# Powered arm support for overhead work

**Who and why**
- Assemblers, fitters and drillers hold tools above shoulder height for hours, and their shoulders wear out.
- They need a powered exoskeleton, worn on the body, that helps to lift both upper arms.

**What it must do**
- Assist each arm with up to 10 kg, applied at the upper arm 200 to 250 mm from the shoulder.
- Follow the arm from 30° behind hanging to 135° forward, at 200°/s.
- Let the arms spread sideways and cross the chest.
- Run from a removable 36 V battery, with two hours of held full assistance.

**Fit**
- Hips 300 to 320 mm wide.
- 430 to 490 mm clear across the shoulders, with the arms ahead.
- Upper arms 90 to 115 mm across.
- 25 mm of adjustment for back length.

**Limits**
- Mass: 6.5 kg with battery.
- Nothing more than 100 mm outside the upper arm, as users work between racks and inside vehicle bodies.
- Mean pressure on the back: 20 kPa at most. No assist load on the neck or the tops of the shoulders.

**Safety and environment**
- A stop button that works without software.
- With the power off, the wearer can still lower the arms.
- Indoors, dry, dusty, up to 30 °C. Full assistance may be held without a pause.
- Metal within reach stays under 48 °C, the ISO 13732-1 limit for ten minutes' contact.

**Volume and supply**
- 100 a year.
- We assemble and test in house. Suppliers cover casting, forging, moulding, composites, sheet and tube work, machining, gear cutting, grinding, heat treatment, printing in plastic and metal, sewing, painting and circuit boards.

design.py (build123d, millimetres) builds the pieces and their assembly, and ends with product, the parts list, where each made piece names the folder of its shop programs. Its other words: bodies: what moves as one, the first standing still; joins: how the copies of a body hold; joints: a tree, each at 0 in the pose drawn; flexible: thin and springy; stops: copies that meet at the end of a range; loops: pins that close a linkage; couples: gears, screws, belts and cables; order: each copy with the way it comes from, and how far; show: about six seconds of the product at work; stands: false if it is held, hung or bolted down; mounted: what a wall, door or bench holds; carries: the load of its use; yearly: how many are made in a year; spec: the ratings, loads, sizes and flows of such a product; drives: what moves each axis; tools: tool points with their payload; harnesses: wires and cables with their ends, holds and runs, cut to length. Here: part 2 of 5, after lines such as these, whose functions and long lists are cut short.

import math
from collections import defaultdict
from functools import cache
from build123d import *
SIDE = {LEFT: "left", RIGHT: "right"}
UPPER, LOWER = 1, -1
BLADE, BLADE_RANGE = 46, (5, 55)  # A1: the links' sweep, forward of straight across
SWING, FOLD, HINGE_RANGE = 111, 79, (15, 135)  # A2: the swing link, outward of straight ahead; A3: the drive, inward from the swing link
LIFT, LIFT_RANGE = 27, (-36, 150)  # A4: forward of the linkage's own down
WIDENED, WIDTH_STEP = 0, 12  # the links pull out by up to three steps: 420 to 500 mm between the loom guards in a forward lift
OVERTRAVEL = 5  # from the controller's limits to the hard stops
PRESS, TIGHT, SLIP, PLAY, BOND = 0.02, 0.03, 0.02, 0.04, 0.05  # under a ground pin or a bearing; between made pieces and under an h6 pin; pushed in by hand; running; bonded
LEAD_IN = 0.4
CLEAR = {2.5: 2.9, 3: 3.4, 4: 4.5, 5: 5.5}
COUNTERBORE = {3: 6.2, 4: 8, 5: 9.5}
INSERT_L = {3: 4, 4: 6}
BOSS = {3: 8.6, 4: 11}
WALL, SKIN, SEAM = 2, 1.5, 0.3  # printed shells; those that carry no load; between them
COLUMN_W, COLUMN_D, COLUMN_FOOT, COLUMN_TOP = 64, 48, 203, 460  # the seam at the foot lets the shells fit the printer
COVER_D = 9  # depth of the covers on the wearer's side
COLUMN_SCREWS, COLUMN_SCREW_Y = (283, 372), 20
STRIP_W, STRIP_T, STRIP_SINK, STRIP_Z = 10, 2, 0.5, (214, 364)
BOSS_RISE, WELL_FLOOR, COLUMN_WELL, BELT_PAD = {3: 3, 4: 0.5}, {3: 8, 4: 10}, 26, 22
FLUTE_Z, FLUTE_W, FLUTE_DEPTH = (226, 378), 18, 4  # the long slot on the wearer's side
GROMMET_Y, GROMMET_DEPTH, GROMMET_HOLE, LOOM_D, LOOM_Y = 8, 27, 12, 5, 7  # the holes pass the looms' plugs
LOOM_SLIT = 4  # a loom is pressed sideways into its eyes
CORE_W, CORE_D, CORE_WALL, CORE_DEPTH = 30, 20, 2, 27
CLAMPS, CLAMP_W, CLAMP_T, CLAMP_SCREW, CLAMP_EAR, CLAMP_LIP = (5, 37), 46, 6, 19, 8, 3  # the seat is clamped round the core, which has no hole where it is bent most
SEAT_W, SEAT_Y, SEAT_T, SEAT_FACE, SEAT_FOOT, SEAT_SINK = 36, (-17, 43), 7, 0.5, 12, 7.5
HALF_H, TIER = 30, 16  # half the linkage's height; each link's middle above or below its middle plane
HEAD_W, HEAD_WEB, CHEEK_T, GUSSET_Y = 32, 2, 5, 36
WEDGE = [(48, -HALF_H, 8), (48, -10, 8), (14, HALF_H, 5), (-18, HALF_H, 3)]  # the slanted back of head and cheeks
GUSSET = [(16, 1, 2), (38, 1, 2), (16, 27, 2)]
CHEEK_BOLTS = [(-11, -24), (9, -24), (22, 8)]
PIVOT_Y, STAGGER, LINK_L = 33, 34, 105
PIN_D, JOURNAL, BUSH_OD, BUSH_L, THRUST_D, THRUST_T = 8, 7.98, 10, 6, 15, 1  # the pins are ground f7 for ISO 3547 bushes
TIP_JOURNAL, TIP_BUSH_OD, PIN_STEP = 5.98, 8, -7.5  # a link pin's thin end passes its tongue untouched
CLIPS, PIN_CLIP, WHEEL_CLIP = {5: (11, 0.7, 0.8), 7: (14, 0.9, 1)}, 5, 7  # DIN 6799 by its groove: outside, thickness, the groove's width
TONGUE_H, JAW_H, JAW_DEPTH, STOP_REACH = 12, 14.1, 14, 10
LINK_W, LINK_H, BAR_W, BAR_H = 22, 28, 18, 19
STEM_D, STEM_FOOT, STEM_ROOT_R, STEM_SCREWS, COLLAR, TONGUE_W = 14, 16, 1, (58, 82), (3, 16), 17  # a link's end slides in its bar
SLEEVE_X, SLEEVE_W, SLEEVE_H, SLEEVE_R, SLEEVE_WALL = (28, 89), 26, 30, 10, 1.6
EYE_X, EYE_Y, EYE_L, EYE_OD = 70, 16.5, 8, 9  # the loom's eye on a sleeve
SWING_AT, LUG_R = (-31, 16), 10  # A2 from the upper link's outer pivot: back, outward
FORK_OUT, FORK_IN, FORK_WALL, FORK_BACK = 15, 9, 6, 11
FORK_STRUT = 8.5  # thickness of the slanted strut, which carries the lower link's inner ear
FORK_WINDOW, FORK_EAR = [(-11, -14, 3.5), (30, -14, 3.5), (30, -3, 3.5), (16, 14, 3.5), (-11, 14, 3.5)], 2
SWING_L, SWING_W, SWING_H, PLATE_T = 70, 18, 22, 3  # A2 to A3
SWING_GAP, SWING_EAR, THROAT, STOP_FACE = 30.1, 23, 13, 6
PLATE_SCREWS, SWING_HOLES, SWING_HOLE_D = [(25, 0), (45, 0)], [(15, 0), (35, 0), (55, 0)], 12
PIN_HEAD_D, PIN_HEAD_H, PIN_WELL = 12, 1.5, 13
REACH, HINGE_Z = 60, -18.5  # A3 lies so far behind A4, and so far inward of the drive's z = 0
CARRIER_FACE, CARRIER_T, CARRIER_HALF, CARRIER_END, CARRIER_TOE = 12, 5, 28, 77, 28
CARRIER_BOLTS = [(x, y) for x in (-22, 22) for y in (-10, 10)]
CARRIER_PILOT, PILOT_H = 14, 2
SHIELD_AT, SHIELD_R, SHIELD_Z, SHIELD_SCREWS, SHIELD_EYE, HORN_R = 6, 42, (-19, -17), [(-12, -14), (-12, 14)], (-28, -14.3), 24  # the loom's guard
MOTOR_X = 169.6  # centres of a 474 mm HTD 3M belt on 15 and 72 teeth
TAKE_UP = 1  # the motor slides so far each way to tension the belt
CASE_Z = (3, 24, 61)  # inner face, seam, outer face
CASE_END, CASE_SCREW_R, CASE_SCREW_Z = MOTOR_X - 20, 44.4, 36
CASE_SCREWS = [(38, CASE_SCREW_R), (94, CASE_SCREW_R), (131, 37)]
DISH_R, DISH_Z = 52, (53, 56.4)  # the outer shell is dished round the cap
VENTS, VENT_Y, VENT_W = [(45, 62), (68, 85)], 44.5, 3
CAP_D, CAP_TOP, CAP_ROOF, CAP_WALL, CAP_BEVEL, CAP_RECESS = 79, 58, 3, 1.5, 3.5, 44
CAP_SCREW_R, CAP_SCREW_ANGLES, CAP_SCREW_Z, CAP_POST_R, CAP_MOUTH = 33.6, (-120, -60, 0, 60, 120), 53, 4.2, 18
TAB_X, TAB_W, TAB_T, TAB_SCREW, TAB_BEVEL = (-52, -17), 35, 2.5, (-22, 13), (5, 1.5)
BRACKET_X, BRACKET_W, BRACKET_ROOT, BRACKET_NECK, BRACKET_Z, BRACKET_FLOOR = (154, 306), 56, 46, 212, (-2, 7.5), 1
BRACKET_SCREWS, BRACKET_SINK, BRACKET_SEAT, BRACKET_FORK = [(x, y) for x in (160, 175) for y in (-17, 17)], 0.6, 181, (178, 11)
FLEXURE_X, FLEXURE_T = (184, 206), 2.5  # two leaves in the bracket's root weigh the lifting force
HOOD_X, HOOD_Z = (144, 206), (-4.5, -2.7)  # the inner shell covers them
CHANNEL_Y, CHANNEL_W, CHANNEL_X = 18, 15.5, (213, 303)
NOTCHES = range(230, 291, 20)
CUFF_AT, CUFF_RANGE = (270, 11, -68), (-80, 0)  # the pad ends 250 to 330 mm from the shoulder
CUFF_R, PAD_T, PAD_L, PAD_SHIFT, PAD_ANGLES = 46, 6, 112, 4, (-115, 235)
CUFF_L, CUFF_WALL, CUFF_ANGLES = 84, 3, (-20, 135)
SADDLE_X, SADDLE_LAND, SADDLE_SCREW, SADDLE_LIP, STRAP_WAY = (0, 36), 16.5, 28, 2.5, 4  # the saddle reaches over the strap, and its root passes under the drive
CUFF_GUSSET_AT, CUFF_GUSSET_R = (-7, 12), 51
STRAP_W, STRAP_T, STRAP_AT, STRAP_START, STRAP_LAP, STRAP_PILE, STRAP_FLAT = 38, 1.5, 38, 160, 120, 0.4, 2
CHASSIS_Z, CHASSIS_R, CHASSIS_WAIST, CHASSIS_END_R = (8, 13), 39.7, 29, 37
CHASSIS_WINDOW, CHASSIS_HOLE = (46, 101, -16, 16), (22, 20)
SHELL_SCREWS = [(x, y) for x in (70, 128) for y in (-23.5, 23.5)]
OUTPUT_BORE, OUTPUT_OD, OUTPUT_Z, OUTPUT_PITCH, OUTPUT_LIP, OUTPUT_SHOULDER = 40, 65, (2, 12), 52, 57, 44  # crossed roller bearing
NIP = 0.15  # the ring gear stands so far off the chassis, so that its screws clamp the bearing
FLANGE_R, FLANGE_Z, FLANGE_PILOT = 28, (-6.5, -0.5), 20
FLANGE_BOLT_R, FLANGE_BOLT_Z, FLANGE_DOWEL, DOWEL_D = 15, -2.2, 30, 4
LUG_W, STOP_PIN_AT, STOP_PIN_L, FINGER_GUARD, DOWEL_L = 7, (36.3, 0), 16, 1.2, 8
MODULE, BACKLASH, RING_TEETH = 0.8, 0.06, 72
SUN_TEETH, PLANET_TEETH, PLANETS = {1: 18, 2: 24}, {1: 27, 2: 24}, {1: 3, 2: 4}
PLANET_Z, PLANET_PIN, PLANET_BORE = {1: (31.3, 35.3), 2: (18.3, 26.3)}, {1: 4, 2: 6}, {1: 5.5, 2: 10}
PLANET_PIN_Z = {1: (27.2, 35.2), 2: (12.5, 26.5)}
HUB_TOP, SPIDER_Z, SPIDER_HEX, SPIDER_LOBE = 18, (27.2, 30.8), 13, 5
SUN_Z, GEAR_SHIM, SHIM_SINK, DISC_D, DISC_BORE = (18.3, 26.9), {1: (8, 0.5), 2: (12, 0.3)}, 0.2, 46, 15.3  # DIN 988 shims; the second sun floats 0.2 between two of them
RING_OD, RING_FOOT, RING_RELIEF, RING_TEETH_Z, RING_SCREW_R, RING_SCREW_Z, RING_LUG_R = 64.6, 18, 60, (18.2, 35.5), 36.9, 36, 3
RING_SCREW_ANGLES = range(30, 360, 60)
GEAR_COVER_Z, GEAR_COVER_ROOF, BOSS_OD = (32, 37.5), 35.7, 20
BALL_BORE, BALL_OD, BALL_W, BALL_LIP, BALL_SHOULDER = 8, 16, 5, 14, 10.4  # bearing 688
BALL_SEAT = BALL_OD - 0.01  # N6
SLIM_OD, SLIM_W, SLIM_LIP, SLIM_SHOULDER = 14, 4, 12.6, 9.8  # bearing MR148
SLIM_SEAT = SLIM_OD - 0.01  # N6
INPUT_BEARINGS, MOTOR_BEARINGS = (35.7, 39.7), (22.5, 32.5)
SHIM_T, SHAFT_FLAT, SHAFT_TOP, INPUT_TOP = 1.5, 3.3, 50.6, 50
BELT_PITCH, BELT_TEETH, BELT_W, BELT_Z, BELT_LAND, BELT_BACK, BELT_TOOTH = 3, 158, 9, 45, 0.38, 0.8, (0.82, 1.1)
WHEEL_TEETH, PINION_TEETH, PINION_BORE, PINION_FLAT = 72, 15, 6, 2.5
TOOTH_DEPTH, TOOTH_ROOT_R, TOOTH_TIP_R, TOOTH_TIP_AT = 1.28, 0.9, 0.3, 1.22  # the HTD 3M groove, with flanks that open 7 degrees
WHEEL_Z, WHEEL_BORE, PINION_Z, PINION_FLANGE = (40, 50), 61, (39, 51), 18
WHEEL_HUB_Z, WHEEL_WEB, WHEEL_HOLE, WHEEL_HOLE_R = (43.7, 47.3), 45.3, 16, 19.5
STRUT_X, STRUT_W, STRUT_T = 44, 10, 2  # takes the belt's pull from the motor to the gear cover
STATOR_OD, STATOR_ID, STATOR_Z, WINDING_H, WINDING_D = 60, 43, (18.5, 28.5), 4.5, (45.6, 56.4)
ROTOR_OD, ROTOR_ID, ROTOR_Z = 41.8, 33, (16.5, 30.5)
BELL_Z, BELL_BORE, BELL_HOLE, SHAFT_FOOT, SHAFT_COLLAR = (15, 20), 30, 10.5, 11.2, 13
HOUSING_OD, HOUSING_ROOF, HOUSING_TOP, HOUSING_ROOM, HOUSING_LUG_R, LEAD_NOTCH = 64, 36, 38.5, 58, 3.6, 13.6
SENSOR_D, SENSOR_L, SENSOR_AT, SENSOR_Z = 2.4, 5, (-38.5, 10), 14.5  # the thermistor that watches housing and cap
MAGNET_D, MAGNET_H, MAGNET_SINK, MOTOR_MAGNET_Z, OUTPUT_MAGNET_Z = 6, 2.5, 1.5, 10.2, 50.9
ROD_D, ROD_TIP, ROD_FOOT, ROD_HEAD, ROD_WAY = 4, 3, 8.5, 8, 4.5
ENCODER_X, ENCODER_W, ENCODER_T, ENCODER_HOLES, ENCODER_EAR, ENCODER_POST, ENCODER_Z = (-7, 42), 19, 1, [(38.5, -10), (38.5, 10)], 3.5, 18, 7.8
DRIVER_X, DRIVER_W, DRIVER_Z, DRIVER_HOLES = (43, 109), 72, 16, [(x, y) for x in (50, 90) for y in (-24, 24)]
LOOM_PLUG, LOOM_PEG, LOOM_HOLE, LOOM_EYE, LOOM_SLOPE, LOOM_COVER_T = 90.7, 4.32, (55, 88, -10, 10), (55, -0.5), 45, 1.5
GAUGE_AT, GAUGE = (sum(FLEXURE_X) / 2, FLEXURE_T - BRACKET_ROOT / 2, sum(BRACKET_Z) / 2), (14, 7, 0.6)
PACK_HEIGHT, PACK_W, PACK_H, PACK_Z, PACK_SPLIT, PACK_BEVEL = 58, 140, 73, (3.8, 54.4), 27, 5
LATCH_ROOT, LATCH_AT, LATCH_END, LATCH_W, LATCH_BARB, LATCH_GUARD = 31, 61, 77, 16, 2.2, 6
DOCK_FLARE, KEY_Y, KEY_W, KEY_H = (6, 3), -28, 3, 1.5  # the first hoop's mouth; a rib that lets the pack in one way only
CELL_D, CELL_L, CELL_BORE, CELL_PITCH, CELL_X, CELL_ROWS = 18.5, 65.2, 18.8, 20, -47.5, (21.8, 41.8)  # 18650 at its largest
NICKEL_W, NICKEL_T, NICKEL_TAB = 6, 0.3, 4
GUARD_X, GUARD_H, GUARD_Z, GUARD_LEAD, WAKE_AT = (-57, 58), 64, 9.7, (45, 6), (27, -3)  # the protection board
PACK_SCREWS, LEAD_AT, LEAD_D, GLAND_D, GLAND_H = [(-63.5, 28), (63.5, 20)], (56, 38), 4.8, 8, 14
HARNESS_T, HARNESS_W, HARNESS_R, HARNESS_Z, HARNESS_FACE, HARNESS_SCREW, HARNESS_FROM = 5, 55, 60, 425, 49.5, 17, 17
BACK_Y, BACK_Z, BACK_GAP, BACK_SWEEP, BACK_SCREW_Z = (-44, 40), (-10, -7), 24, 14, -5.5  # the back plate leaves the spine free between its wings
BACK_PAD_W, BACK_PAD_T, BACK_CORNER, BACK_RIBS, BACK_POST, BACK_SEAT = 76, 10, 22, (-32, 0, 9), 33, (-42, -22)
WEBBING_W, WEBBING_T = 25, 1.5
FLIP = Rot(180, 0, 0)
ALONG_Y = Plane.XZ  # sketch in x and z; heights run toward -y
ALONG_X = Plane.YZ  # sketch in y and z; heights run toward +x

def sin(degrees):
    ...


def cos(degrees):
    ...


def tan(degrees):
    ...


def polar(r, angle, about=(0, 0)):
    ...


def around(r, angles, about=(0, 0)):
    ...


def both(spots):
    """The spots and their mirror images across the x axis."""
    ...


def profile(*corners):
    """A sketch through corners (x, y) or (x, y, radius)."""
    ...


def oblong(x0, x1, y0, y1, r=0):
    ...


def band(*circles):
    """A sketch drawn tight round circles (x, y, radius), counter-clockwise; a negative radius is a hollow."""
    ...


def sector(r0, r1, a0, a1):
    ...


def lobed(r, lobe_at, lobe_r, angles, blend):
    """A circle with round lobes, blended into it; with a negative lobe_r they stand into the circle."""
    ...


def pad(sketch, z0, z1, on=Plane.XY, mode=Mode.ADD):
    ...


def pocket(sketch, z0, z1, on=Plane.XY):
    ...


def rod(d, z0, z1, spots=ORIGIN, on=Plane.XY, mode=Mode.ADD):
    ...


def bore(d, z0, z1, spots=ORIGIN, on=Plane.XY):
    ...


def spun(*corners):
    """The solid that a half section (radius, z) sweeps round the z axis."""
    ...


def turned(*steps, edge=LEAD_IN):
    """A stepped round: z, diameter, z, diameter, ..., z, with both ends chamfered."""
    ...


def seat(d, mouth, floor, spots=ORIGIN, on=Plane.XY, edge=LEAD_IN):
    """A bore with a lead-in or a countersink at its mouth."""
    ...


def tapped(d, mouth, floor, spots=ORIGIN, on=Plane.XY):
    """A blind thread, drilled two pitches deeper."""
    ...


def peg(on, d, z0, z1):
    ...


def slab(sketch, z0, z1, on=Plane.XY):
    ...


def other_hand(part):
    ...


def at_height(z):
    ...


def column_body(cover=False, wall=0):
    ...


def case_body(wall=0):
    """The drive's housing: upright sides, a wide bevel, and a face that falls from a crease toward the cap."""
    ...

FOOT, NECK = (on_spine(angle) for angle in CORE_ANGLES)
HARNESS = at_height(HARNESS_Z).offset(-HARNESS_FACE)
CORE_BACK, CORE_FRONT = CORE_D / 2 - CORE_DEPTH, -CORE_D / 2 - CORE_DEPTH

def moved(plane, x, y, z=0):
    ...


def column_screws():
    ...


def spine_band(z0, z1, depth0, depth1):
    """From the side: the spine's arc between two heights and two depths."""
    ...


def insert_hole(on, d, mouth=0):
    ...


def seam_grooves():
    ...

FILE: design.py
def flute(out):
    return slab(spine_band(FLUTE_Z[0] - out, FLUTE_Z[1] + out, COLUMN_D - FLUTE_DEPTH - out, COLUMN_D + 1), -FLUTE_W / 2 - out, FLUTE_W / 2 + out, ALONG_Y)


def make_column_cover():
    ribs = [slab(oblong(-CORE_W / 2, CORE_W / 2, -WALL / 2, WALL / 2), -COLUMN_D - 1, CORE_FRONT, at_height(z)) for z in (*COLUMN_SCREWS, HARNESS_Z + sum(BACK_SEAT) / 2)]
    ribs.append(slab(oblong(-CORE_W / 2, CORE_W / 2, CLAMPS[0] + SEAT_FOOT, CLAMPS[1] - SEAT_FOOT / 2 - 1), -COLUMN_D - 1, CORE_FRONT, NECK))  # they lead the back plate's push into the core
    anchors = [Plane(HARNESS.location * Pos(side * HARNESS_SCREW, 0) * FLIP) for side in SIDE]
    with BuildPart() as cover:
        add(column_body(True) - column_body(True, WALL).cut(flute(WALL), *ribs) - flute(0))
        add([peg(plane, BOSS[3], 0.75 * WALL - COVER_D - BOSS_RISE[3], 0) for plane in column_screws()] + [peg(plane, BOSS[4] + 3, -8, 0) for plane in anchors])
        pad(oblong(1 - BACK_GAP, BACK_GAP - 1, *BACK_SEAT, 4), -WEBBING_T, 1.5 * WALL, HARNESS)  # seats of the back plate
        rod(3 * WALL, -WEBBING_T, 2 * WALL, [(0, BACK_POST)], HARNESS)
        add([insert_hole(plane, 3) for plane in column_screws()] + [insert_hole(plane, 4) for plane in anchors], mode=Mode.SUBTRACT)
        seam_grooves()
    return cover.part


def make_window_strip():
    with BuildPart() as strip:
        pad(spine_band(*STRIP_Z, STRIP_SINK, STRIP_T + STRIP_SINK), -STRIP_W / 2, STRIP_W / 2, ALONG_Y)
    return strip.part


# ---------------------------------------------------------------- linkage
def cheek_tongue():
    """From above, about its pivot: the two flats are the stops that the floor of the link's jaw meets."""
    back, ahead = (-90 - angle for angle in BLADE_RANGE)
    spread, corner = math.degrees(math.atan2(STOP_REACH, JAW_DEPTH)), math.hypot(STOP_REACH, JAW_DEPTH)
    front, rear, root = polar(corner, ahead - spread), polar(corner, back + spread), PIVOT_Y - HEAD_W / 2 - CHEEK_T
    ridge = polar(JAW_DEPTH / cos((back - ahead) / 2), (back + ahead) / 2)
    return profile((front[0], root), front, (*ridge, 20), rear, (rear[0], root))


@cache
def make_cheek_left():
    inner, outer = HEAD_W / 2, HEAD_W / 2 + CHEEK_T
    with BuildPart() as cheek:
        pad(profile(*WEDGE, (WEDGE[-1][0], -HALF_H, 3)), inner, outer, ALONG_Y)
        pad(profile(*GUSSET), outer, GUSSET_Y, ALONG_Y)
        for a, h in ((0, TIER), (STAGGER, -TIER)):
            pad(Pos(a, -PIVOT_Y) * cheek_tongue(), h - TONGUE_H / 2, h + TONGUE_H / 2)
            mouth = math.copysign(TONGUE_H / 2, h)
            seat(JOURNAL - PRESS, h + mouth, h - mouth, [(a, -PIVOT_Y)])
        bore(CLEAR[5], inner, outer, CHEEK_BOLTS, ALONG_Y)
        bore(COUNTERBORE[5], outer, GUSSET_Y, CHEEK_BOLTS[2:], ALONG_Y)
    return cheek.part


def make_cheek_right():
    return other_hand(make_cheek_left())


def make_shoulder_link():
    half, bar = LINK_W / 2, BAR_W / 2
    with BuildPart() as link:
        pad(profile((-half, -half, half), (SLEEVE_X[0], -half), (SLEEVE_X[0], half), (-half, half, half)), -LINK_H / 2, LINK_H / 2)
        pad(oblong(*SLEEVE_X, -bar, bar), -BAR_H / 2, BAR_H / 2)
        pocket(oblong(-LINK_W, JAW_DEPTH, -LINK_W, LINK_W), -JAW_H / 2, JAW_H / 2)
        seat(STEM_D, SLEEVE_X[1], JAW_DEPTH, on=ALONG_X, edge=STEM_ROOT_R)
        bore(CLEAR[4], -bar, bar, [(x, 0) for x in STEM_SCREWS], ALONG_Y)
        seat(BUSH_OD, LINK_H / 2, 0)
        seat(TIP_BUSH_OD, -LINK_H / 2, 0)
    return link.part


def make_link_end():
    """z runs along the link. Two screws draw the stem against the side of its bore, in one of four pairs of threads."""
    r, half, face = (STEM_D - PLAY) / 2, TONGUE_W / 2, SLEEVE_X[1]
    with BuildPart() as end:
        add(spun((0, STEM_FOOT), (r - LEAD_IN, STEM_FOOT), (r, STEM_FOOT + LEAD_IN), (r, face, STEM_ROOT_R), (r + STEM_ROOT_R, face), (r + STEM_ROOT_R, face + 1), (0, face + 1)))
        pad(oblong(-half, half, -COLLAR[1] / 2, COLLAR[1] / 2), face, face + COLLAR[0])
        pad(profile((-half, face), (half, face), (half, LINK_L + half, half), (-half, LINK_L + half, half)), -TONGUE_H / 2, TONGUE_H / 2, ALONG_Y)
        for tier in (UPPER, LOWER):
            seat(JOURNAL - PRESS, tier * TONGUE_H / 2, -tier * TONGUE_H / 2, [(0, LINK_L)], ALONG_Y)
        bore(4, -half, half, [(0, z) for z in range(STEM_SCREWS[1], STEM_FOOT, -WIDTH_STEP)], ALONG_X)
    return end.part


def loom_eye(on, length):
    """A way for the loom along a plane's z, slit toward its x."""
    bore(LOOM_D, -length / 2, length / 2, on=on)
    pocket(oblong(0, EYE_OD, -LOOM_SLIT / 2, LOOM_SLIT / 2), -length / 2, length / 2, on)


def make_link_sleeve():
    wide, high, screws = SLEEVE_W / 2 - SLEEVE_WALL, SLEEVE_H / 2 - SLEEVE_WALL, [(x, 0) for x in STEM_SCREWS]
    with BuildPart() as sleeve:
        pad(oblong(-SLEEVE_W / 2, SLEEVE_W / 2, -SLEEVE_H / 2, SLEEVE_H / 2, SLEEVE_R), *SLEEVE_X, ALONG_X)
        chamfer(sleeve.edges().filter_by(Plane.YZ), 0.8)
        pocket(oblong(-wide, wide, -high, high, SLEEVE_R - SLEEVE_WALL), SLEEVE_X[0] + WALL, SLEEVE_X[1] - WALL, ALONG_X)
        rod(BOSS[4], 0, -wide - SEAM, screws, ALONG_Y)
        rod(EYE_OD, EYE_X - EYE_L / 2, EYE_X + EYE_L / 2, [(EYE_Y, 0)], ALONG_X)
        loom_eye(Plane((EYE_X, EYE_Y, 0), (0, 1, 0), (1, 0, 0)), EYE_L)
        pocket(oblong(-(BAR_W + SEAM) / 2, (BAR_W + SEAM) / 2, -(BAR_H + SEAM) / 2, (BAR_H + SEAM) / 2), *SLEEVE_X, ALONG_X)
        bore(COUNTERBORE[4], 0, -SLEEVE_W, screws, ALONG_Y)  # the screws' heads keep it in place
    return sleeve.part


PIN_GROOVE = -LINK_H / 2 - 0.1 - CLIPS[PIN_CLIP][2]
PIN_END = PIN_GROOVE - 1.2


def clip_groove(d, z):
    outside, _, wide = CLIPS[d]
    add(spun((d / 2, z), (outside / 2, z), (outside / 2, z + wide), (d / 2, z + wide)), mode=Mode.SUBTRACT)


def make_link_pin():
    """Pressed through a tongue with 3.5 kN, which the far ear takes through its steel-backed washer; a clip holds its thin end."""
    with BuildPart() as pin:
        turned(PIN_STEP, JOURNAL, LINK_H / 2 + 0.1, PIN_HEAD_D, LINK_H / 2 + PIN_HEAD_H)
        turned(PIN_END, TIP_JOURNAL, 0)
        clip_groove(PIN_CLIP, PIN_GROOVE)
    return pin.part


def swing_seats(spot):
    """The seats of the two bushes of A2 or A3, under the wells for the pin's head and its washer."""
    for tier in (UPPER, LOWER):
        bore(PIN_WELL, tier * SWING_EAR, tier * HALF_H, [spot])
        seat(BUSH_OD, tier * SWING_EAR, 0, [spot])


@cache
def make_shoulder_fork_left():
    swing, back, wall, strut = (SWING_AT[0], -SWING_AT[1]), STAGGER + FORK_BACK, FORK_WALL - FORK_OUT, FORK_STRUT - FORK_OUT
    step, gap = LINK_H / 2 - TIER, SWING_GAP / 2
    (x0, h0, r), (x1, h1, _) = FORK_WINDOW[2:4]
    foot = x0 + (x1 - x0) * (step - h0) / (h1 - h0)
    with BuildPart() as fork:
        pad(band((*swing, LUG_R), (-FORK_BACK, -FORK_OUT - LUG_R, -LUG_R), (back - 8, 8 - FORK_OUT, 8), (back - FORK_IN, 0, FORK_IN), (-FORK_BACK, 0, FORK_IN)), -HALF_H, HALF_H)
        pocket(profile((FORK_BACK, HALF_H), (back - 8, step, 4), (2 * back, step), (2 * back, HALF_H)), -2 * FORK_OUT, 2 * FORK_OUT, ALONG_Y)  # the slanted back
        pocket(profile((FORK_BACK, strut, 6), (2 * back, strut), (2 * back, 2 * FORK_IN), (0, 2 * FORK_IN), (0, FORK_IN), (FORK_BACK, FORK_IN, 6)), step, HALF_H)
        pocket(oblong(2 * SWING_AT[0], SWING_AT[0] + THROAT, -gap, gap, 3.2), -2 * FORK_OUT, 2 * FORK_OUT, ALONG_Y)
        pocket(oblong(SWING_AT[0], 0, -gap, gap), FORK_OUT, 2 * FORK_OUT, ALONG_Y)
        for h, end, floor in ((TIER, JAW_DEPTH, wall), (TIER, 2 * back, strut), (-TIER, 2 * back, wall)):
            pocket(oblong(-FORK_BACK, end, h - JAW_H / 2, h + JAW_H / 2, 3.5), -floor, -2 * FORK_IN, ALONG_Y)
        pocket(profile(*FORK_WINDOW), -wall - 1, FORK_OUT, ALONG_Y)
        pocket(profile((FORK_IN, step), (foot, step, r), (x1, h1, r), (FORK_IN, h1)), -2 * FORK_OUT, 2 * FORK_OUT, ALONG_Y)  # the strut runs into the ear with a radius
        pocket(oblong(-FORK_BACK, STAGGER - FORK_BACK, FORK_WINDOW[0][1], FORK_EAR, 3.5), -2 * FORK_OUT, 2 * FORK_OUT, ALONG_Y)
        swing_seats(swing)
        bore(PIN_WELL, -HALF_H, 0)  # lets the press reach the inner bush
        for x, h, mouths in ((0, TIER, (HALF_H, FORK_EAR)), (STAGGER, -TIER, (-HALF_H, step))):
            for d, mouth in zip((BUSH_OD, TIP_BUSH_OD), mouths):
                seat(d, mouth, h, [(x, 0)])
    return fork.part


def make_shoulder_fork_right():
    return other_hand(make_shoulder_fork_left())


def knuckle():
    """One end of the swing block from above. Its shoulder meets the side of the fork's post at one end of the range, and its tail the throat at the other."""
    half, (shut, wide) = SWING_W / 2, (180 - angle for angle in HINGE_RANGE)
    on_fork = lambda turn, back, inward: polar(inward, turn + 90, polar(back, turn))
    side = SWING_AT[1] - FORK_OUT
    root = half / tan(wide) - side / sin(wide)
    return [(2 * THROAT, half, 6), (*on_fork(wide, THROAT + STOP_FACE, side), 1), (root, half, 3.1), (-half, half, 8),
            (*on_fork(shut, THROAT, STOP_REACH / 2), 4), (*on_fork(shut, THROAT, STOP_REACH), 1), (-half, -half, 2)]


def make_swing_block():
    half, pins = SWING_H / 2, [(0, 0), (SWING_L, 0)]
    with BuildPart() as block:
        pad(profile(*knuckle(), *((SWING_L - x, -y, *r) for x, y, *r in knuckle())), -half, half)
        for tier in (UPPER, LOWER):  # the block is turned over for the other arm
            seat(PIN_D, tier * half, -tier * half, pins)
            tapped(4, tier * half, tier * (half - 8.5), PLATE_SCREWS)
        bore(SWING_HOLE_D, -half, half, SWING_HOLES)
        for pin, way in zip(pins, (1, -1)):
            bore(4, 0, way * SWING_W, [pin], ALONG_Y)
    return block.part


def make_swing_plate():
    half = SWING_W / 2
    with BuildPart() as plate:
        pad(band((0, 0, half), (SWING_L, 0, half)), -PLATE_T / 2, PLATE_T / 2)
        bore(PIN_D + 0.3, -PLATE_T, PLATE_T, [(0, 0), (SWING_L, 0)])
        bore(CLEAR[4], -PLATE_T, PLATE_T, PLATE_SCREWS)
    return plate.part


def make_swing_pin():
    with BuildPart() as pin:
        turned(-SWING_EAR - 0.1, JOURNAL, SWING_EAR, PIN_HEAD_D, SWING_EAR + PIN_HEAD_H)
        tapped(4, -SWING_EAR - 0.1, 9 - SWING_EAR)
    return pin.part


@cache
def make_drive_carrier_left():
    back, post, gap = CARRIER_FACE - CARRIER_T, SWING_AT[1] - FORK_OUT, SWING_GAP / 2
    half = [(THROAT, SWING_EAR, 0), (CARRIER_TOE + 8, SWING_EAR, 8), (REACH - 15, CARRIER_HALF, 8), (CARRIER_END, CARRIER_HALF, 7)]
    with BuildPart() as carrier:
        pad(band((0, 0, LUG_R), (THROAT + STOP_FACE, post, 1), (CARRIER_TOE + 2, back - 6, -6), (CARRIER_TOE + 4, back + 1, 1), (THROAT, CARRIER_FACE - 1, 1)), -SWING_EAR, SWING_EAR)
        pad(profile(*((x, -h, r) for x, h, r in half), *half[::-1]), -CARRIER_FACE, -back, ALONG_Y)
        pocket(oblong(-2 * LUG_R, THROAT, -gap, gap, 3.2), -CARRIER_FACE, LUG_R, ALONG_Y)
        pocket(oblong(0, REACH, -gap, gap), -post, LUG_R, ALONG_Y)
        rod(CARRIER_PILOT - PLAY, -CARRIER_FACE - PILOT_H, -CARRIER_FACE, [(REACH, 0)], ALONG_Y)
        swing_seats((0, 0))
        seat(CLEAR[4], -back, -CARRIER_FACE, [(REACH + y, x) for x, y in CARRIER_BOLTS], ALONG_Y, 2.3)
        bore(3, -back, -CARRIER_FACE, [polar(y, MID_LIFT, polar(x, MID_LIFT - 90, (REACH, 0))) for x, y in SHIELD_SCREWS], ALONG_Y)
    return carrier.part


def make_drive_carrier_right():
    return other_hand(make_drive_carrier_left())


def make_loom_guard():
    """A smooth face toward the shoulder. Under it the loom is held behind A4, and rolls onto two horns as the drive swings"""
    foot = FLANGE_Z[0] - CARRIER_T
    with BuildPart() as guard:
        rod(2 * SHIELD_R, *SHIELD_Z, [(SHIELD_AT, 0)])
        fillet(guard.edges().filter_by(GeomType.CIRCLE), 0.9)
        rod(BOSS[3], SHIELD_Z[1], foot, SHIELD_SCREWS)
        pad(Pos(SHIELD_EYE[0], 0) * oblong(-EYE_L / 2, EYE_L / 2, -6, 6, 1.5), SHIELD_Z[1], foot)
        for side in SIDE:
            pad(Pos(SHIELD_EYE[0] + EYE_L / 2 - 1, side * (HORN_R + LOOM_D / 2 + SEAM)) * sector(HORN_R - WALL, HORN_R, -side * 90, side * 10), SHIELD_Z[1], foot)
        loom_eye(Plane((SHIELD_EYE[0], 0, SHIELD_EYE[1]), (0, 0, 1), (1, 0, 0)), EYE_L)
        seat(CLEAR[3], SHIELD_Z[0], foot, SHIELD_SCREWS, edge=1.8)
    return guard.part


# ---------------------------------------------------------------- drive: gearing
MOTOR = (MOTOR_X, 0)
ORBIT = {stage: MODULE * (SUN_TEETH[stage] + PLANET_TEETH[stage]) / 2 for stage in PLANETS}
RING_SCREWS = around(RING_SCREW_R, RING_SCREW_ANGLES)
CAP_SCREWS = around(CAP_SCREW_R, CAP_SCREW_ANGLES)
HOUSING_SCREWS = [spot for spot, angle in zip(CAP_SCREWS, CAP_SCREW_ANGLES) if angle]
FLANGE_BOLTS = around(FLANGE_BOLT_R, range(0, 360, 60))
MID_LIFT = sum(LIFT_RANGE) / 2
SHIM_SEATS = (SUN_Z[0] + SHIM_SINK, SPIDER_Z[1] - SHIM_SINK)


def flank(teeth, ring=False, count=3):
    """Radius and half the tooth's angle along a 20 degree involute, root to tip; for the ring, of the gap between its teeth."""
    pitch = MODULE * teeth / 2
    base, root, tip = pitch * cos(20), pitch - MODULE * (1 if ring else 1.25), pitch + MODULE * (1.25 if ring else 1)
    involute = lambda r: math.tan(math.acos(base / r)) - math.acos(base / r)
    half = lambda r: math.degrees((math.pi * MODULE / 2 + (BACKLASH if ring else -BACKLASH)) / (2 * pitch) + involute(pitch) - involute(r))
    start = max(base, root)
    return [(root, half(start))] * (root < base) + [(r, half(r)) for r in (start + (tip - start) * (k / (count - 1)) ** 1.3 for k in range(count))]


def toothed(teeth, ring=False):
    marks, edges = flank(teeth, ring), []
    for middle in (360 * k / teeth for k in range(teeth)):
        up, down = ([polar(r, middle + way * half) for r, half in marks] for way in (-1, 1))
        rising = [Edge.make_line(*up[:2]) for _ in marks[3:]] + [Edge.make_three_point_arc(*up[-3:])]
        falling = [Edge.make_three_point_arc(*down[:-4:-1])] + [Edge.make_line(*down[1::-1]) for _ in marks[3:]]
        gap = around(marks[0][0], (middle + 180 / teeth, middle + 360 / teeth - marks[0][1]))
        edges += [*rising, Edge.make_three_point_arc(up[-1], polar(marks[-1][0], middle), down[-1]), *falling, Edge.make_three_point_arc(down[0], *gap)]
    return Face(Wire(edges))


def hexagon(across):
    return profile(*around(across / 2 / cos(30), range(0, 360, 60)))


def flatted(d, flat, flats=1):
    """A bore with one flat, or with two."""
    half = math.sqrt(d * d / 4 - flat ** 2)
    if flats == 1:
        return Face(Wire([Edge.make_three_point_arc((flat, half), (-d / 2, 0), (flat, -half)), Edge.make_line((flat, -half), (flat, half))]))
    arcs = [Edge.make_three_point_arc((flat, side * half), (0, side * d / 2), (-flat, side * half)) for side in SIDE]
    return Face(Wire(arcs + [Edge.make_line((side * flat, -half), (side * flat, half)) for side in SIDE]))


def gearbox_outline(d):
    return lobed(d / 2, RING_SCREW_R, RING_LUG_R, RING_SCREW_ANGLES, 4.5)


def take_up_slot(x, y):
    return Pos(x, y) * oblong(-CLEAR[3] / 2 - TAKE_UP, CLEAR[3] / 2 + TAKE_UP, -CLEAR[3] / 2, CLEAR[3] / 2, CLEAR[3] / 2)


def make_chassis():
    low, high = CHASSIS_Z
    waist, neck = CHASSIS_WAIST + 20, MOTOR_X - ENCODER_HOLES[0][0]
    window = [(MOTOR_X + 9, 9, 4), (neck + 6, 9, 1), (neck + 6, 14, 3.2), (CHASSIS_WINDOW[1] + 5, 14, 4)]
    with BuildPart() as chassis:
        pad(band((0, 0, CHASSIS_R), (48, -waist, -20), (130, -waist, -20), (*MOTOR, CHASSIS_END_R), (130, waist, -20), (48, waist, -20)), low, high)
        rod(2 * CHASSIS_R, 0, low)
        rod(7, high, DRIVER_Z, DRIVER_HOLES)
        seat(OUTPUT_OD - PRESS, high, OUTPUT_Z[0])
        bore(OUTPUT_LIP, 0, OUTPUT_Z[0])
        bore(CHASSIS_HOLE[1], low, high, [(MOTOR_X + CHASSIS_HOLE[0], 0)])
        pocket(oblong(*CHASSIS_WINDOW, 8), low, high)
        pocket(profile(*window, *((x, -y, r) for x, y, r in window[::-1])), low, high + 1)
        bore(3, 0, DRIVER_Z, RING_SCREWS + DRIVER_HOLES + SHELL_SCREWS)
        bore(4, low, high + 1, BRACKET_SCREWS)
        for x, y in HOUSING_SCREWS:
            pocket(take_up_slot(MOTOR_X + x, y), low, high)
        bore(DOWEL_D - PRESS, 0, high, [STOP_PIN_AT])
    return chassis.part


def make_output_flange():
    """Its two lugs are the hard stops of A4, and the web between them keeps fingers from the stop pin. It has the carrier's holes for either side."""
    stop, back = (LIFT_RANGE[1] - LIFT_RANGE[0]) / 2 + OVERTRAVEL, DOWEL_D / 2 + LUG_W
    reach = stop + math.degrees(math.asin(back / CHASSIS_R))
    rim = around(CHASSIS_R, (-reach, 0, reach))
    with BuildPart() as flange:
        with BuildSketch(Plane.XY.offset(FLANGE_Z[0])) as outline:
            Circle(FLANGE_R)
            for side in SIDE:
                with Locations(Rot(0, 0, side * stop) * Pos(CHASSIS_R / 2, side * (DOWEL_D + LUG_W) / 2)):
                    RectangleRounded(CHASSIS_R - 2.4, LUG_W, 1.5)
            fillet([v for v in outline.vertices() if abs(math.hypot(v.X, v.Y) - FLANGE_R) < 0.01 and abs(v.Y) > 1], 3.5)
        extrude(amount=FLANGE_Z[1] - FLANGE_Z[0])
        web = Wire([Edge.make_three_point_arc(*rim), *(Edge.make_line(end, (-back / sin(stop), 0)) for end in rim[::2])])
        pad(Face(web), FLANGE_Z[0], FLANGE_Z[0] + FINGER_GUARD)
        rod(OUTPUT_SHOULDER, FLANGE_Z[1], OUTPUT_Z[0])
        rod(FLANGE_PILOT - PLAY, OUTPUT_Z[0], OUTPUT_Z[0] + PILOT_H)
        seat(CARRIER_PILOT, FLANGE_Z[0], OUTPUT_Z[0] + PILOT_H)
        bore(CLEAR[4], FLANGE_Z[0], OUTPUT_Z[0], FLANGE_BOLTS)
        bore(COUNTERBORE[4], FLANGE_Z[0], FLANGE_BOLT_Z, FLANGE_BOLTS)
        bore(DOWEL_D + PLAY, FLANGE_Z[0], OUTPUT_Z[0], [polar(FLANGE_BOLT_R, FLANGE_DOWEL)])
        for side in SIDE:
            bore(4, *FLANGE_Z, CARRIER_BOLTS, Plane(Rot(0, 0, side * MID_LIFT)))
    return flange.part


def make_output_carrier():
    foot = OUTPUT_Z[0] + 0.1
    with BuildPart() as carrier:
        turned(foot, OUTPUT_BORE, OUTPUT_Z[1], OUTPUT_PITCH - 3, HUB_TOP)
        seat(FLANGE_PILOT, foot, OUTPUT_Z[1])
        bore(ROD_TIP, OUTPUT_Z[1], HUB_TOP)
        tapped(4, foot, foot + 8.8, FLANGE_BOLTS)
        bore(DOWEL_D - PRESS, foot, foot + 5, [polar(FLANGE_BOLT_R, FLANGE_DOWEL)])
        seat(PLANET_PIN[2] - TIGHT, HUB_TOP, PLANET_PIN_Z[2][0], around(ORBIT[2], range(45, 360, 90)), edge=0.3)
    return carrier.part


def make_ring_gear():
    foot = CHASSIS_Z[1] + NIP
    with BuildPart() as ring:
        turned(OUTPUT_Z[1], OUTPUT_OD - PRESS - PLAY, foot, RING_OD, RING_TEETH_Z[1], edge=0.3)
        pad(gearbox_outline(RING_OD + 1), foot, RING_FOOT)
        bore(RING_RELIEF, OUTPUT_Z[1], RING_TEETH_Z[0])
        bore(CLEAR[3], foot, RING_FOOT, RING_SCREWS)
        pocket(toothed(RING_TEETH, ring=True), *RING_TEETH_Z)
    return ring.part


def planet(stage):
    with BuildPart() as wheel:
        pad(toothed(PLANET_TEETH[stage]), *PLANET_Z[stage])
        bore(PLANET_BORE[stage], *PLANET_Z[stage])
    return wheel.part


def make_first_planet():
    return planet(1)


def make_second_planet():
    return planet(2)


def make_second_sun():
    with BuildPart() as sun:
        pad(toothed(SUN_TEETH[2]), *SUN_Z)
        pad(hexagon(SPIDER_HEX + TIGHT), SUN_Z[1], SPIDER_Z[1])
        bore(PLANET_BORE[1], SUN_Z[0], SPIDER_Z[1])
        for face, floor in zip((SUN_Z[0], SPIDER_Z[1]), SHIM_SEATS):
            bore(GEAR_SHIM[1][0] + 0.1, face, floor)
    return sun.part


def make_thrust_disc():
    """Clamped between the second sun's teeth and the first carrier, it parts the two stages."""
    with BuildPart() as disc:
        rod(DISC_D, 0, SPIDER_Z[0] - SUN_Z[1])
        bore(DISC_BORE, 0, SPIDER_Z[0] - SUN_Z[1])
    return disc.part


def make_first_carrier():
    pins = around(ORBIT[1], range(0, 360, 120))
    with BuildPart() as carrier:
        pad(band(*((*pin, SPIDER_LOBE) for pin in pins)), *SPIDER_Z)
        pocket(hexagon(SPIDER_HEX), *SPIDER_Z)
        seat(PLANET_PIN[1] - TIGHT, *SPIDER_Z[::-1], pins, edge=0.3)
    return carrier.part

def make_input_shaft():
    with BuildPart() as shaft:
        turned(PLANET_Z[1][0], SLIM_SHOULDER, INPUT_BEARINGS[0], BALL_BORE, INPUT_TOP, edge=0.3)
        pad(toothed(SUN_TEETH[1]), *PLANET_Z[1])
        bore(ROD_WAY, PLANET_Z[1][0], INPUT_TOP)
        clip_groove(WHEEL_CLIP, WHEEL_HUB_Z[1])
        for side in SIDE:
            pocket(oblong(side * SHAFT_FLAT, side * BALL_BORE, -BALL_BORE, BALL_BORE), WHEEL_HUB_Z[0], INPUT_TOP)
    return shaft.part


def make_gear_cover():
    """Its skirt is centred on the ring gear, and its legs stand on the ring's lugs; the screws' heads lie sunk under the belt."""
    (low, top), lip = GEAR_COVER_Z, INPUT_BEARINGS[1] + SLIM_W
    lugs, posts = [(*RING_SCREWS[k], RING_LUG_R) for k in (0, -1)], [(*spot, ENCODER_EAR) for spot in ENCODER_HOLES]
    with BuildPart() as cover:
        pad(gearbox_outline(RING_OD + 3), low, top)
        pad(band(*lugs, posts[0], (STRUT_X, 0, 4), posts[1]), low, top)
        rod(2 * RING_LUG_R, RING_FOOT, low, RING_SCREWS)
        rod(SLIM_OD + 4, top, lip + 0.8)
        rod(7, top, HOUSING_TOP, [(STRUT_X, 0)])
        bore(RING_OD + PLAY, low, GEAR_COVER_ROOF)
        seat(SLIM_SEAT, GEAR_COVER_ROOF, lip, edge=0.3)
        bore(SLIM_LIP, lip, lip + 1)
        bore(CLEAR[3], RING_FOOT, top, RING_SCREWS)
        bore(COUNTERBORE[4], RING_SCREW_Z, top, RING_SCREWS)
        bore(2.5, low, top, ENCODER_HOLES)
        bore(3, low, HOUSING_TOP, [(STRUT_X, 0)])
    return cover.part


def make_belt_strut():
    with BuildPart() as strut:
        pad(band((STRUT_X, 0, STRUT_W / 2), (MOTOR_X - CAP_SCREW_R + TAKE_UP, 0, STRUT_W / 2)), 0, STRUT_T)
        bore(CLEAR[3], 0, STRUT_T, [(STRUT_X, 0)])
        pocket(take_up_slot(MOTOR_X - CAP_SCREW_R, 0), 0, STRUT_T)
    return strut.part


def pitch_radius(teeth):
    return teeth * BELT_PITCH / math.tau


def groove(teeth, angle=0):
    """The three circles of one HTD 3M groove: tip, root, tip."""
    rim = pitch_radius(teeth) - BELT_LAND
    spread = math.degrees(math.asin(TOOTH_TIP_AT / (rim - TOOTH_TIP_R)))
    before, after = ((*polar(rim - TOOTH_TIP_R, angle + side * spread), TOOTH_TIP_R) for side in SIDE)
    return [before, (*polar(rim - TOOTH_DEPTH + TOOTH_ROOT_R, angle), -TOOTH_ROOT_R), after]


def groove_angles(teeth):
    return [180 + 360 * (k + 0.5) / teeth for k in range(teeth)]


def grooved(teeth):
    return band(*(circle for angle in groove_angles(teeth) for circle in groove(teeth, angle)))


def make_belt_wheel():
    with BuildPart() as wheel:
        pad(grooved(WHEEL_TEETH), *WHEEL_Z)
        bore(WHEEL_BORE, WHEEL_Z[0], WHEEL_WEB)
        bore(WHEEL_BORE, WHEEL_HUB_Z[1], WHEEL_Z[1])
        rod(SLIM_SHOULDER, *WHEEL_HUB_Z)
        bore(WHEEL_HOLE, *WHEEL_Z, around(WHEEL_HOLE_R, range(0, 360, 60)))
        pocket(flatted(BALL_BORE - TIGHT, SHAFT_FLAT, 2), *WHEEL_Z)
    return wheel.part


def make_pulley_spacer():
    with BuildPart() as spacer:
        rod(BALL_SHOULDER, 0, SHIM_T)
        bore(BALL_BORE + 0.1, 0, SHIM_T)
    return spacer.part


def make_encoder_rod():
    """Stands still with the output, and carries its magnet out through both suns. Its pilot is pushed into the carrier, and a nut draws it onto its shoulder."""
    with BuildPart() as stem:
        turned(ROD_FOOT, ROD_TIP - SLIP, HUB_TOP, ROD_D - PLAY, INPUT_TOP + SEAM, ROD_HEAD, OUTPUT_MAGNET_Z + MAGNET_SINK, edge=0.3)
        bore(MAGNET_D + BOND, OUTPUT_MAGNET_Z, OUTPUT_MAGNET_Z + MAGNET_SINK)
    return stem.part


# ---------------------------------------------------------------- drive: motor
def make_motor_housing():
    """Two legs reach through the chassis and carry the encoder, so that it slides with the motor."""
    foot, lip = CHASSIS_Z[1], MOTOR_BEARINGS[1] + BALL_W
    legs = [(-x, -y) for x, y in ENCODER_HOLES]
    ear = [(0, 0, HOUSING_OD / 2 - 0.1), (*polar(HOUSING_OD / 2 + 5, 150), -5), (*legs[0], ENCODER_EAR)]
    with BuildPart() as housing:
        pad(lobed(HOUSING_OD / 2, CAP_SCREW_R, HOUSING_LUG_R, (*CAP_SCREW_ANGLES, 180), 4.5), foot, HOUSING_TOP)
        pad(band(*ear, *((x, -y, r) for x, y, r in ear[:0:-1])), foot, STATOR_Z[0] - 1)
        rod(6, ENCODER_Z, foot, legs)
        tapped(2.5, ENCODER_Z, ENCODER_Z + 5, legs)
        seat(STATOR_OD + BOND, foot, STATOR_Z[1], edge=0.3)
        bore(HOUSING_ROOM, STATOR_Z[1], HOUSING_ROOF)
        rod(BOSS_OD, MOTOR_BEARINGS[0], HOUSING_ROOF)
        seat(BALL_SEAT, MOTOR_BEARINGS[0], lip)
        bore(BALL_LIP, lip, HOUSING_TOP)
        pocket(oblong(-HOUSING_OD, -BOSS_OD, -LEAD_NOTCH / 2, LEAD_NOTCH / 2), foot, STATOR_Z[0])
        tapped(3, HOUSING_TOP, HOUSING_TOP - 7, CAP_SCREWS + [(-CAP_SCREW_R, 0)])
        tapped(3, foot, foot + 7, HOUSING_SCREWS)
        bore(SENSOR_D + BOND, SENSOR_Z, STATOR_Z[0], [SENSOR_AT])
    return housing.part


def make_motor_shaft():
    with BuildPart() as shaft:
        turned(SHAFT_FOOT, SHAFT_COLLAR, BELL_Z[0], BELL_HOLE + TIGHT, MOTOR_BEARINGS[0], BALL_BORE, PINION_Z[0] - SEAM, PINION_BORE, SHAFT_TOP)
        bore(MAGNET_D + BOND, SHAFT_FOOT, SHAFT_FOOT + MAGNET_SINK)
        tapped(3, SHAFT_TOP, SHAFT_TOP - 8)
        pocket(oblong(PINION_FLAT, BALL_BORE, -BALL_BORE, BALL_BORE), PINION_Z[0] - SEAM, SHAFT_TOP)
    return shaft.part


def make_rotor_bell():
    with BuildPart() as bell:
        turned(BELL_Z[0], ROTOR_ID + 3, ROTOR_Z[0], ROTOR_ID - BOND, ROTOR_Z[1])
        bore(BELL_BORE, BELL_Z[1], ROTOR_Z[1])
        seat(BELL_HOLE, *BELL_Z)
    return bell.part


def make_bearing_spacer():
    """Between the inner rings, so that the pulley's screw does not clamp through the balls."""
    with BuildPart() as spacer:
        rod(BALL_SHOULDER, MOTOR_BEARINGS[0] + BALL_W, MOTOR_BEARINGS[1])
        bore(BALL_BORE + 0.1, *MOTOR_BEARINGS)
    return spacer.part


# ---------------------------------------------------------------- drive: covers
SHELL_BOLTS = both(CASE_SCREWS) + around(CASE_SCREW_R, range(90, 271, 45))


def make_motor_cap():
    foot, roof, r = CHASSIS_Z[1] + SEAM, CAP_TOP - CAP_ROOF, CAP_D / 2
    with BuildPart() as cap:
        add(spun((0, foot), (r, foot), (r, CAP_TOP - CAP_BEVEL), (r - CAP_BEVEL, CAP_TOP), (0, CAP_TOP)))
        bore(CAP_D - 2 * CAP_WALL, foot, HOUSING_TOP)
        pocket(lobed(r - CAP_WALL - 0.2, CAP_SCREW_R, -CAP_POST_R, CAP_SCREW_ANGLES, 5.5), HOUSING_TOP, roof)
        bore(CAP_RECESS, roof, CAP_TOP - CAP_WALL)
        pocket(oblong(-CAP_D, -r / 2, -CAP_MOUTH, CAP_MOUTH), foot, PINION_Z[1] + 1)  # way of the belt and the leads
        bore(CLEAR[3], HOUSING_TOP, CAP_TOP, CAP_SCREWS)
        bore(COUNTERBORE[3], CAP_SCREW_Z, CAP_TOP, CAP_SCREWS)
        bore(3, roof, CAP_TOP, both([TAB_SCREW]))
    return cap.part


def make_cap_tab():
    with BuildPart() as tab:
        pad(oblong(*TAB_X, -TAB_W / 2, TAB_W / 2, 3), CAP_TOP, CAP_TOP + TAB_T)
        bore(CLEAR[3], CAP_TOP, CAP_TOP + TAB_T, both([TAB_SCREW]))
        pocket(Pos(TAB_X[0], CAP_TOP + TAB_T) * profile((0, 0), (0, -TAB_BEVEL[1]), (TAB_BEVEL[0], 0)), -TAB_W, TAB_W, ALONG_Y)
    return tab.part


def round_the_cap(margin):
    """The room that the shells leave to the cap."""
    foot, top = CHASSIS_Z[1] - margin, 2 * CAP_TOP
    return [peg(Plane((*MOTOR, 0)), CAP_D + 2 * (SEAM + TAKE_UP + margin), foot, top), slab(oblong(CASE_END - margin, 2 * MOTOR_X, -CAP_D, CAP_D), foot, top)]


@cache
def drive_case():
    ends = [wall & slab(oblong(0, CASE_END + 1, side * (CHASSIS_WAIST + 5), side * CAP_D), 0, 2 * CAP_TOP) for wall in round_the_cap(WALL) for side in SIDE]
    bosses = [peg(Plane((*spot, 0)), BOSS[3], 0, 2 * CAP_TOP) for spot in SHELL_BOLTS]
    bed = peg(Plane((*MOTOR, 0)), 2 * DISH_R, DISH_Z[0] - SKIN, 2 * CAP_TOP)
    dish = Pos(*MOTOR) * spun((0, DISH_Z[0]), (CAP_D / 2, DISH_Z[0]), (DISH_R, DISH_Z[1]), (0, DISH_Z[1]))
    return (case_body() - case_body(SKIN).cut(*ends, *bosses, bed)).cut(*round_the_cap(0), dish)


def make_inner_shell():
    floor, room = CASE_Z[0] + SKIN, BRACKET_ROOT / 2 + 1
    with BuildPart() as shell:
        pad(oblong(*HOOD_X, -room - WALL, room + WALL, 6), HOOD_Z[0], floor)
        fillet(shell.edges().group_by(Axis.Z)[0], 2)
        add(drive_case())
        split(bisect_by=Plane.XY.offset(CASE_Z[1]), keep=Keep.BOTTOM)
        bore(2 * (CHASSIS_R + SEAM), 0, floor)
        pocket(oblong(HOOD_X[0] + WALL, 2 * MOTOR_X, -room, room, 4), HOOD_Z[1], CHASSIS_Z[1])
        rod(BOSS[3], floor, CHASSIS_Z[0], SHELL_SCREWS)
        bore(CLEAR[3], 0, CHASSIS_Z[0], SHELL_SCREWS)
        add([insert_hole(Plane((*spot, CASE_Z[1])), 3) for spot in SHELL_BOLTS], mode=Mode.SUBTRACT)
        pocket(oblong(*LOOM_HOLE, 4), 0, floor)
    return shell.part


LOOM_WAY = Plane((LOOM_EYE[0], 0, LOOM_EYE[1]), (-sin(LOOM_SLOPE), 0, cos(LOOM_SLOPE)), (cos(LOOM_SLOPE), 0, sin(LOOM_SLOPE)))


def make_loom_cover():
    """Shuts the hole over the driver's plug, and grips the loom"""
    x0, x1, _, half = LOOM_HOLE
    edge = [(x0 + 3, half, 4), (*SHELL_SCREWS[1], 5), (x1, half, 4)]
    with BuildPart() as cover:
        pad(band(*((x, -y, r) for x, y, r in edge), *edge[::-1]), CASE_Z[0] - LOOM_COVER_T, CASE_Z[0])
        add(LOOM_WAY.location * spun((0, -3), (EYE_OD / 2, -3, 1.2), (EYE_OD / 2, EYE_L), (0, EYE_L)))
        split(bisect_by=Plane.XY.offset(CASE_Z[0]), keep=Keep.BOTTOM)
        loom_eye(LOOM_WAY, 2 * EYE_L + 1)
        bore(CLEAR[3], 0, CASE_Z[0], SHELL_SCREWS[:2])
    return cover.part


def make_outer_shell():
    with BuildPart() as shell:
        add(drive_case())
        split(bisect_by=Plane.XY.offset(CASE_Z[1]), keep=Keep.TOP)
        bore(CLEAR[3], CASE_Z[1], CASE_SCREW_Z, SHELL_BOLTS)
        bore(COUNTERBORE[3], CASE_SCREW_Z, CASE_Z[2], SHELL_BOLTS)
        for (x0, x1), y in both([(vent, VENT_Y) for vent in VENTS]):
            pocket(oblong(x0, x1, y - VENT_W / 2, y + VENT_W / 2, VENT_W / 2), CASE_SCREW_Z, CASE_Z[2])
    return shell.part


# ---------------------------------------------------------------- cuff
def make_cuff_bracket():
    """98 N at the cuff bend each leaf to an S, with 400 microstrain under the gauge; a push from the side leaves the gauge's line unstrained."""
    (low, high), face, screw = BRACKET_Z, CHASSIS_Z[0], CUFF_AT[0] + SADDLE_SCREW
    half = [(BRACKET_X[0], BRACKET_ROOT / 2, 3), (FLEXURE_X[1] + 1, BRACKET_ROOT / 2, 4), (BRACKET_NECK, BRACKET_W / 2, 3), (BRACKET_X[1], BRACKET_W / 2, 3)]
    with BuildPart() as bracket:
        pad(profile(*((x, -y, r) for x, y, r in half), *half[::-1]), low, face)
        pocket(oblong(BRACKET_SEAT, BRACKET_X[1], -BRACKET_W, BRACKET_W), high, face)
        pocket(oblong(0, BRACKET_FORK[0], -BRACKET_FORK[1], BRACKET_FORK[1], 3.5), low, face)  # room for the motor's encoder
        pocket(oblong(*FLEXURE_X, GAUGE_AT[1], -GAUGE_AT[1], 3.5), low, face)
        pocket(oblong(MOTOR_X, GAUGE_AT[0], -7, 0), high - 4, face)  # way of the gauge's leads
        for y in (-CHANNEL_Y, 0, CHANNEL_Y):
            pocket(oblong(*CHANNEL_X, y - CHANNEL_W / 2, y + CHANNEL_W / 2, 3.5), BRACKET_FLOOR, high)
        for y in (-CHANNEL_Y, CHANNEL_Y):
            pocket(oblong(screw + CUFF_RANGE[0] - 2, screw + CUFF_RANGE[1] + 2, y - CLEAR[4] / 2, y + CLEAR[4] / 2, CLEAR[4] / 2), low, high)
        for x in NOTCHES:  # the sizes that the cuff is set by
            pocket(oblong(x - 2.5, x + 2.5, -CHANNEL_Y, CHANNEL_Y), high - 2, high)
        bore(CLEAR[4], low, face, BRACKET_SCREWS)
        bore(COUNTERBORE[4], low, BRACKET_SINK, BRACKET_SCREWS)
    return bracket.part


def cuff_arc(r, thickness, a0, a1):
    """Across the arm; angles run from the bracket's side round under the arm."""
    return sector(r, r + thickness, 90 + a0, 90 + a1)


@cache
def make_cuff_shell_right():
    r, top, root, guide = CUFF_R + PAD_T, BRACKET_Z[0] - CUFF_AT[2], STRAP_AT - STRAP_W / 2 - SEAM, BRACKET_W / 2 + SEAM
    under_bracket = lambda x0, x1, half: Pos(0, -CUFF_AT[1]) * oblong(x0, x1, -half, half)
    with BuildPart() as shell:
        pad(under_bracket(*SADDLE_X, guide + SADDLE_LIP), CUFF_R, top + SADDLE_LIP)
        gusset = peg(moved(ALONG_X, *CUFF_GUSSET_AT), 2 * CUFF_GUSSET_R, SADDLE_X[0], root)  # it leads the arm's weight to the saddle
        add(gusset & slab(oblong(-CUFF_L, CUFF_L, -2 * r, -CUFF_AT[1]), -r, top))
        pocket(under_bracket(*SADDLE_X, guide), top, top + SADDLE_LIP)
        pocket(under_bracket(SADDLE_X[0], SADDLE_LAND, BRACKET_W), HOOD_Z[0] - SEAM - CUFF_AT[2], top + SADDLE_LIP)
        bore(2 * (r + CUFF_WALL + STRAP_WAY), root, CUFF_L, on=ALONG_X)
        bore(2 * r + WALL, -CUFF_L, CUFF_L, on=ALONG_X)
        pad(cuff_arc(r, CUFF_WALL, *CUFF_ANGLES), -CUFF_L / 2, CUFF_L / 2, ALONG_X)
        bore(5, r + CUFF_WALL + 1, top, [(SADDLE_SCREW, y - CUFF_AT[1]) for y in (-CHANNEL_Y, CHANNEL_Y)])
    return shell.part


def make_cuff_shell_left():
    return other_hand(make_cuff_shell_right())


def make_cuff_pad():
    """Its slit lies in the shell's open side."""
    with BuildPart() as cushion:
        pad(cuff_arc(CUFF_R, PAD_T, *PAD_ANGLES), -PAD_L / 2, PAD_L / 2, ALONG_X)
    return cushion.part


def strap_turns():
    """The strap's arcs from its fixed end: inner radius and angle. A short flat lies between each two."""
    r, step = CUFF_R + PAD_T + CUFF_WALL, (STRAP_T + STRAP_PILE) / 2
    return [(r, 180), (r + step, 180), (r + 2 * step, STRAP_LAP)]


def make_cuff_strap():
    """Two-sided hook-and-loop band: fast to the shell, led over its open side, and lapped 120 mm on its own back. It shuts on arms of 80 to 125 mm."""
    (first, _), (second, _), (third, lap) = strap_turns()
    stretches = [sector(first, first + STRAP_T, -180, 0), oblong(-first - STRAP_T, -first, 0, STRAP_FLAT), Pos(second - first, STRAP_FLAT) * sector(second, second + STRAP_T, 0, 180),
                 oblong(third, third + STRAP_T, 0, STRAP_FLAT), sector(third, third + STRAP_T, -lap, 0)]
    with BuildPart() as strap:
        for stretch in stretches:
            pad(Rot(0, 0, 90 + STRAP_START) * stretch, -STRAP_W / 2, STRAP_W / 2, ALONG_X)
    return strap.part


# ---------------------------------------------------------------- battery and dock
CELL_FOOT = WALL + NICKEL_T - PACK_H / 2
CELL_HEAD = CELL_FOOT + CELL_L
CELL_COLUMNS = [CELL_X + k * CELL_PITCH for k in range(5)]
STRIP_CELLS = {kind: [(x, row - GUARD_Z) for x, row in zip(columns, CELL_ROWS)] for kind, columns in (("end", [0]), ("lower", [0, 0]), ("upper", [0, CELL_PITCH]))}


def pack_outline(inset):
    return oblong(inset - PACK_W / 2, PACK_W / 2 - inset, PACK_Z[0] + inset, PACK_Z[1] - inset, max(3 - inset, 1))


def make_battery_case():
    with BuildPart() as case:
        pad(pack_outline(0), PACK_H / 2, -PACK_SPLIT, ALONG_Y)
        chamfer(case.edges().group_by(Axis.Y)[0], 1.2)
        pocket(pack_outline(WALL), PACK_H / 2 - WALL, -PACK_SPLIT, ALONG_Y)
        rod(BOSS[3] + 1, 10 - PACK_SPLIT, -PACK_SPLIT, PACK_SCREWS, ALONG_Y)
        bore(4, INSERT_L[3] + 1 - PACK_SPLIT, -PACK_SPLIT, PACK_SCREWS, ALONG_Y)
        for side in SIDE:  # ribs that guide the cell block
            pad(oblong(side * (GUARD_X[1] + 0.1), side * (PACK_W / 2 - 1), CELL_ROWS[1] - 1, CELL_ROWS[1] + 1), 0, PACK_H / 2 - WALL, ALONG_Y)
            pad(oblong(side * (GUARD_X[1] - 3.5), side * (GUARD_X[1] - 1.5), PACK_Z[0] + 1, GUARD_Z - 0.1), 0, PACK_H / 2 - WALL, ALONG_Y)
        pad(oblong(LATCH_AT - WALL, PACK_W / 2 - WALL, -LATCH_W / 2 - 3, LATCH_W / 2 + 3), PACK_Z[0] + 1, PACK_Z[0] + LATCH_BARB + WALL)
        pocket(oblong(LATCH_AT - 0.1, LATCH_AT + 5.5, -LATCH_W / 2 - 1, LATCH_W / 2 + 1), PACK_Z[0], PACK_Z[0] + LATCH_BARB + SEAM)
        pad(oblong(6 - PACK_W / 2, PACK_W / 2 - 6, KEY_Y - KEY_W / 2, KEY_Y + KEY_W / 2, KEY_W / 2), PACK_Z[0] - KEY_H, PACK_Z[0])
        bore(3, PACK_Z[0], GUARD_Z, [(WAKE_AT[0], WAKE_AT[1] + CELL_FOOT + CELL_L / 2)])  # with the pack in the hand, a pin reaches the button that wakes it when it is new or empty
    return case.part


def make_battery_lid():
    top = PACK_H / 2
    with BuildPart() as lid:
        pad(oblong(-PACK_W / 2, PACK_W / 2, *PACK_Z), -PACK_SPLIT, -top, ALONG_Y)
        chamfer(lid.edges().group_by(Axis.Y)[-1], PACK_BEVEL)
        pad(pack_outline(0), -PACK_SPLIT, -top, ALONG_Y, Mode.INTERSECT)
        pocket(pack_outline(WALL), -PACK_SPLIT, PACK_BEVEL - top, ALONG_Y)
        pocket(pack_outline(PACK_BEVEL), -PACK_SPLIT, WALL - top, ALONG_Y)
        rod(BOSS[3] + 1, -PACK_SPLIT, WALL - top, PACK_SCREWS, ALONG_Y)
        bore(CLEAR[3], -PACK_SPLIT, -top, PACK_SCREWS, ALONG_Y)
        bore(COUNTERBORE[3], -PACK_SPLIT - 4, -top, PACK_SCREWS, ALONG_Y)
        bore(GLAND_D + SEAM, WALL - top, -top, [LEAD_AT], ALONG_Y)
    return lid.part
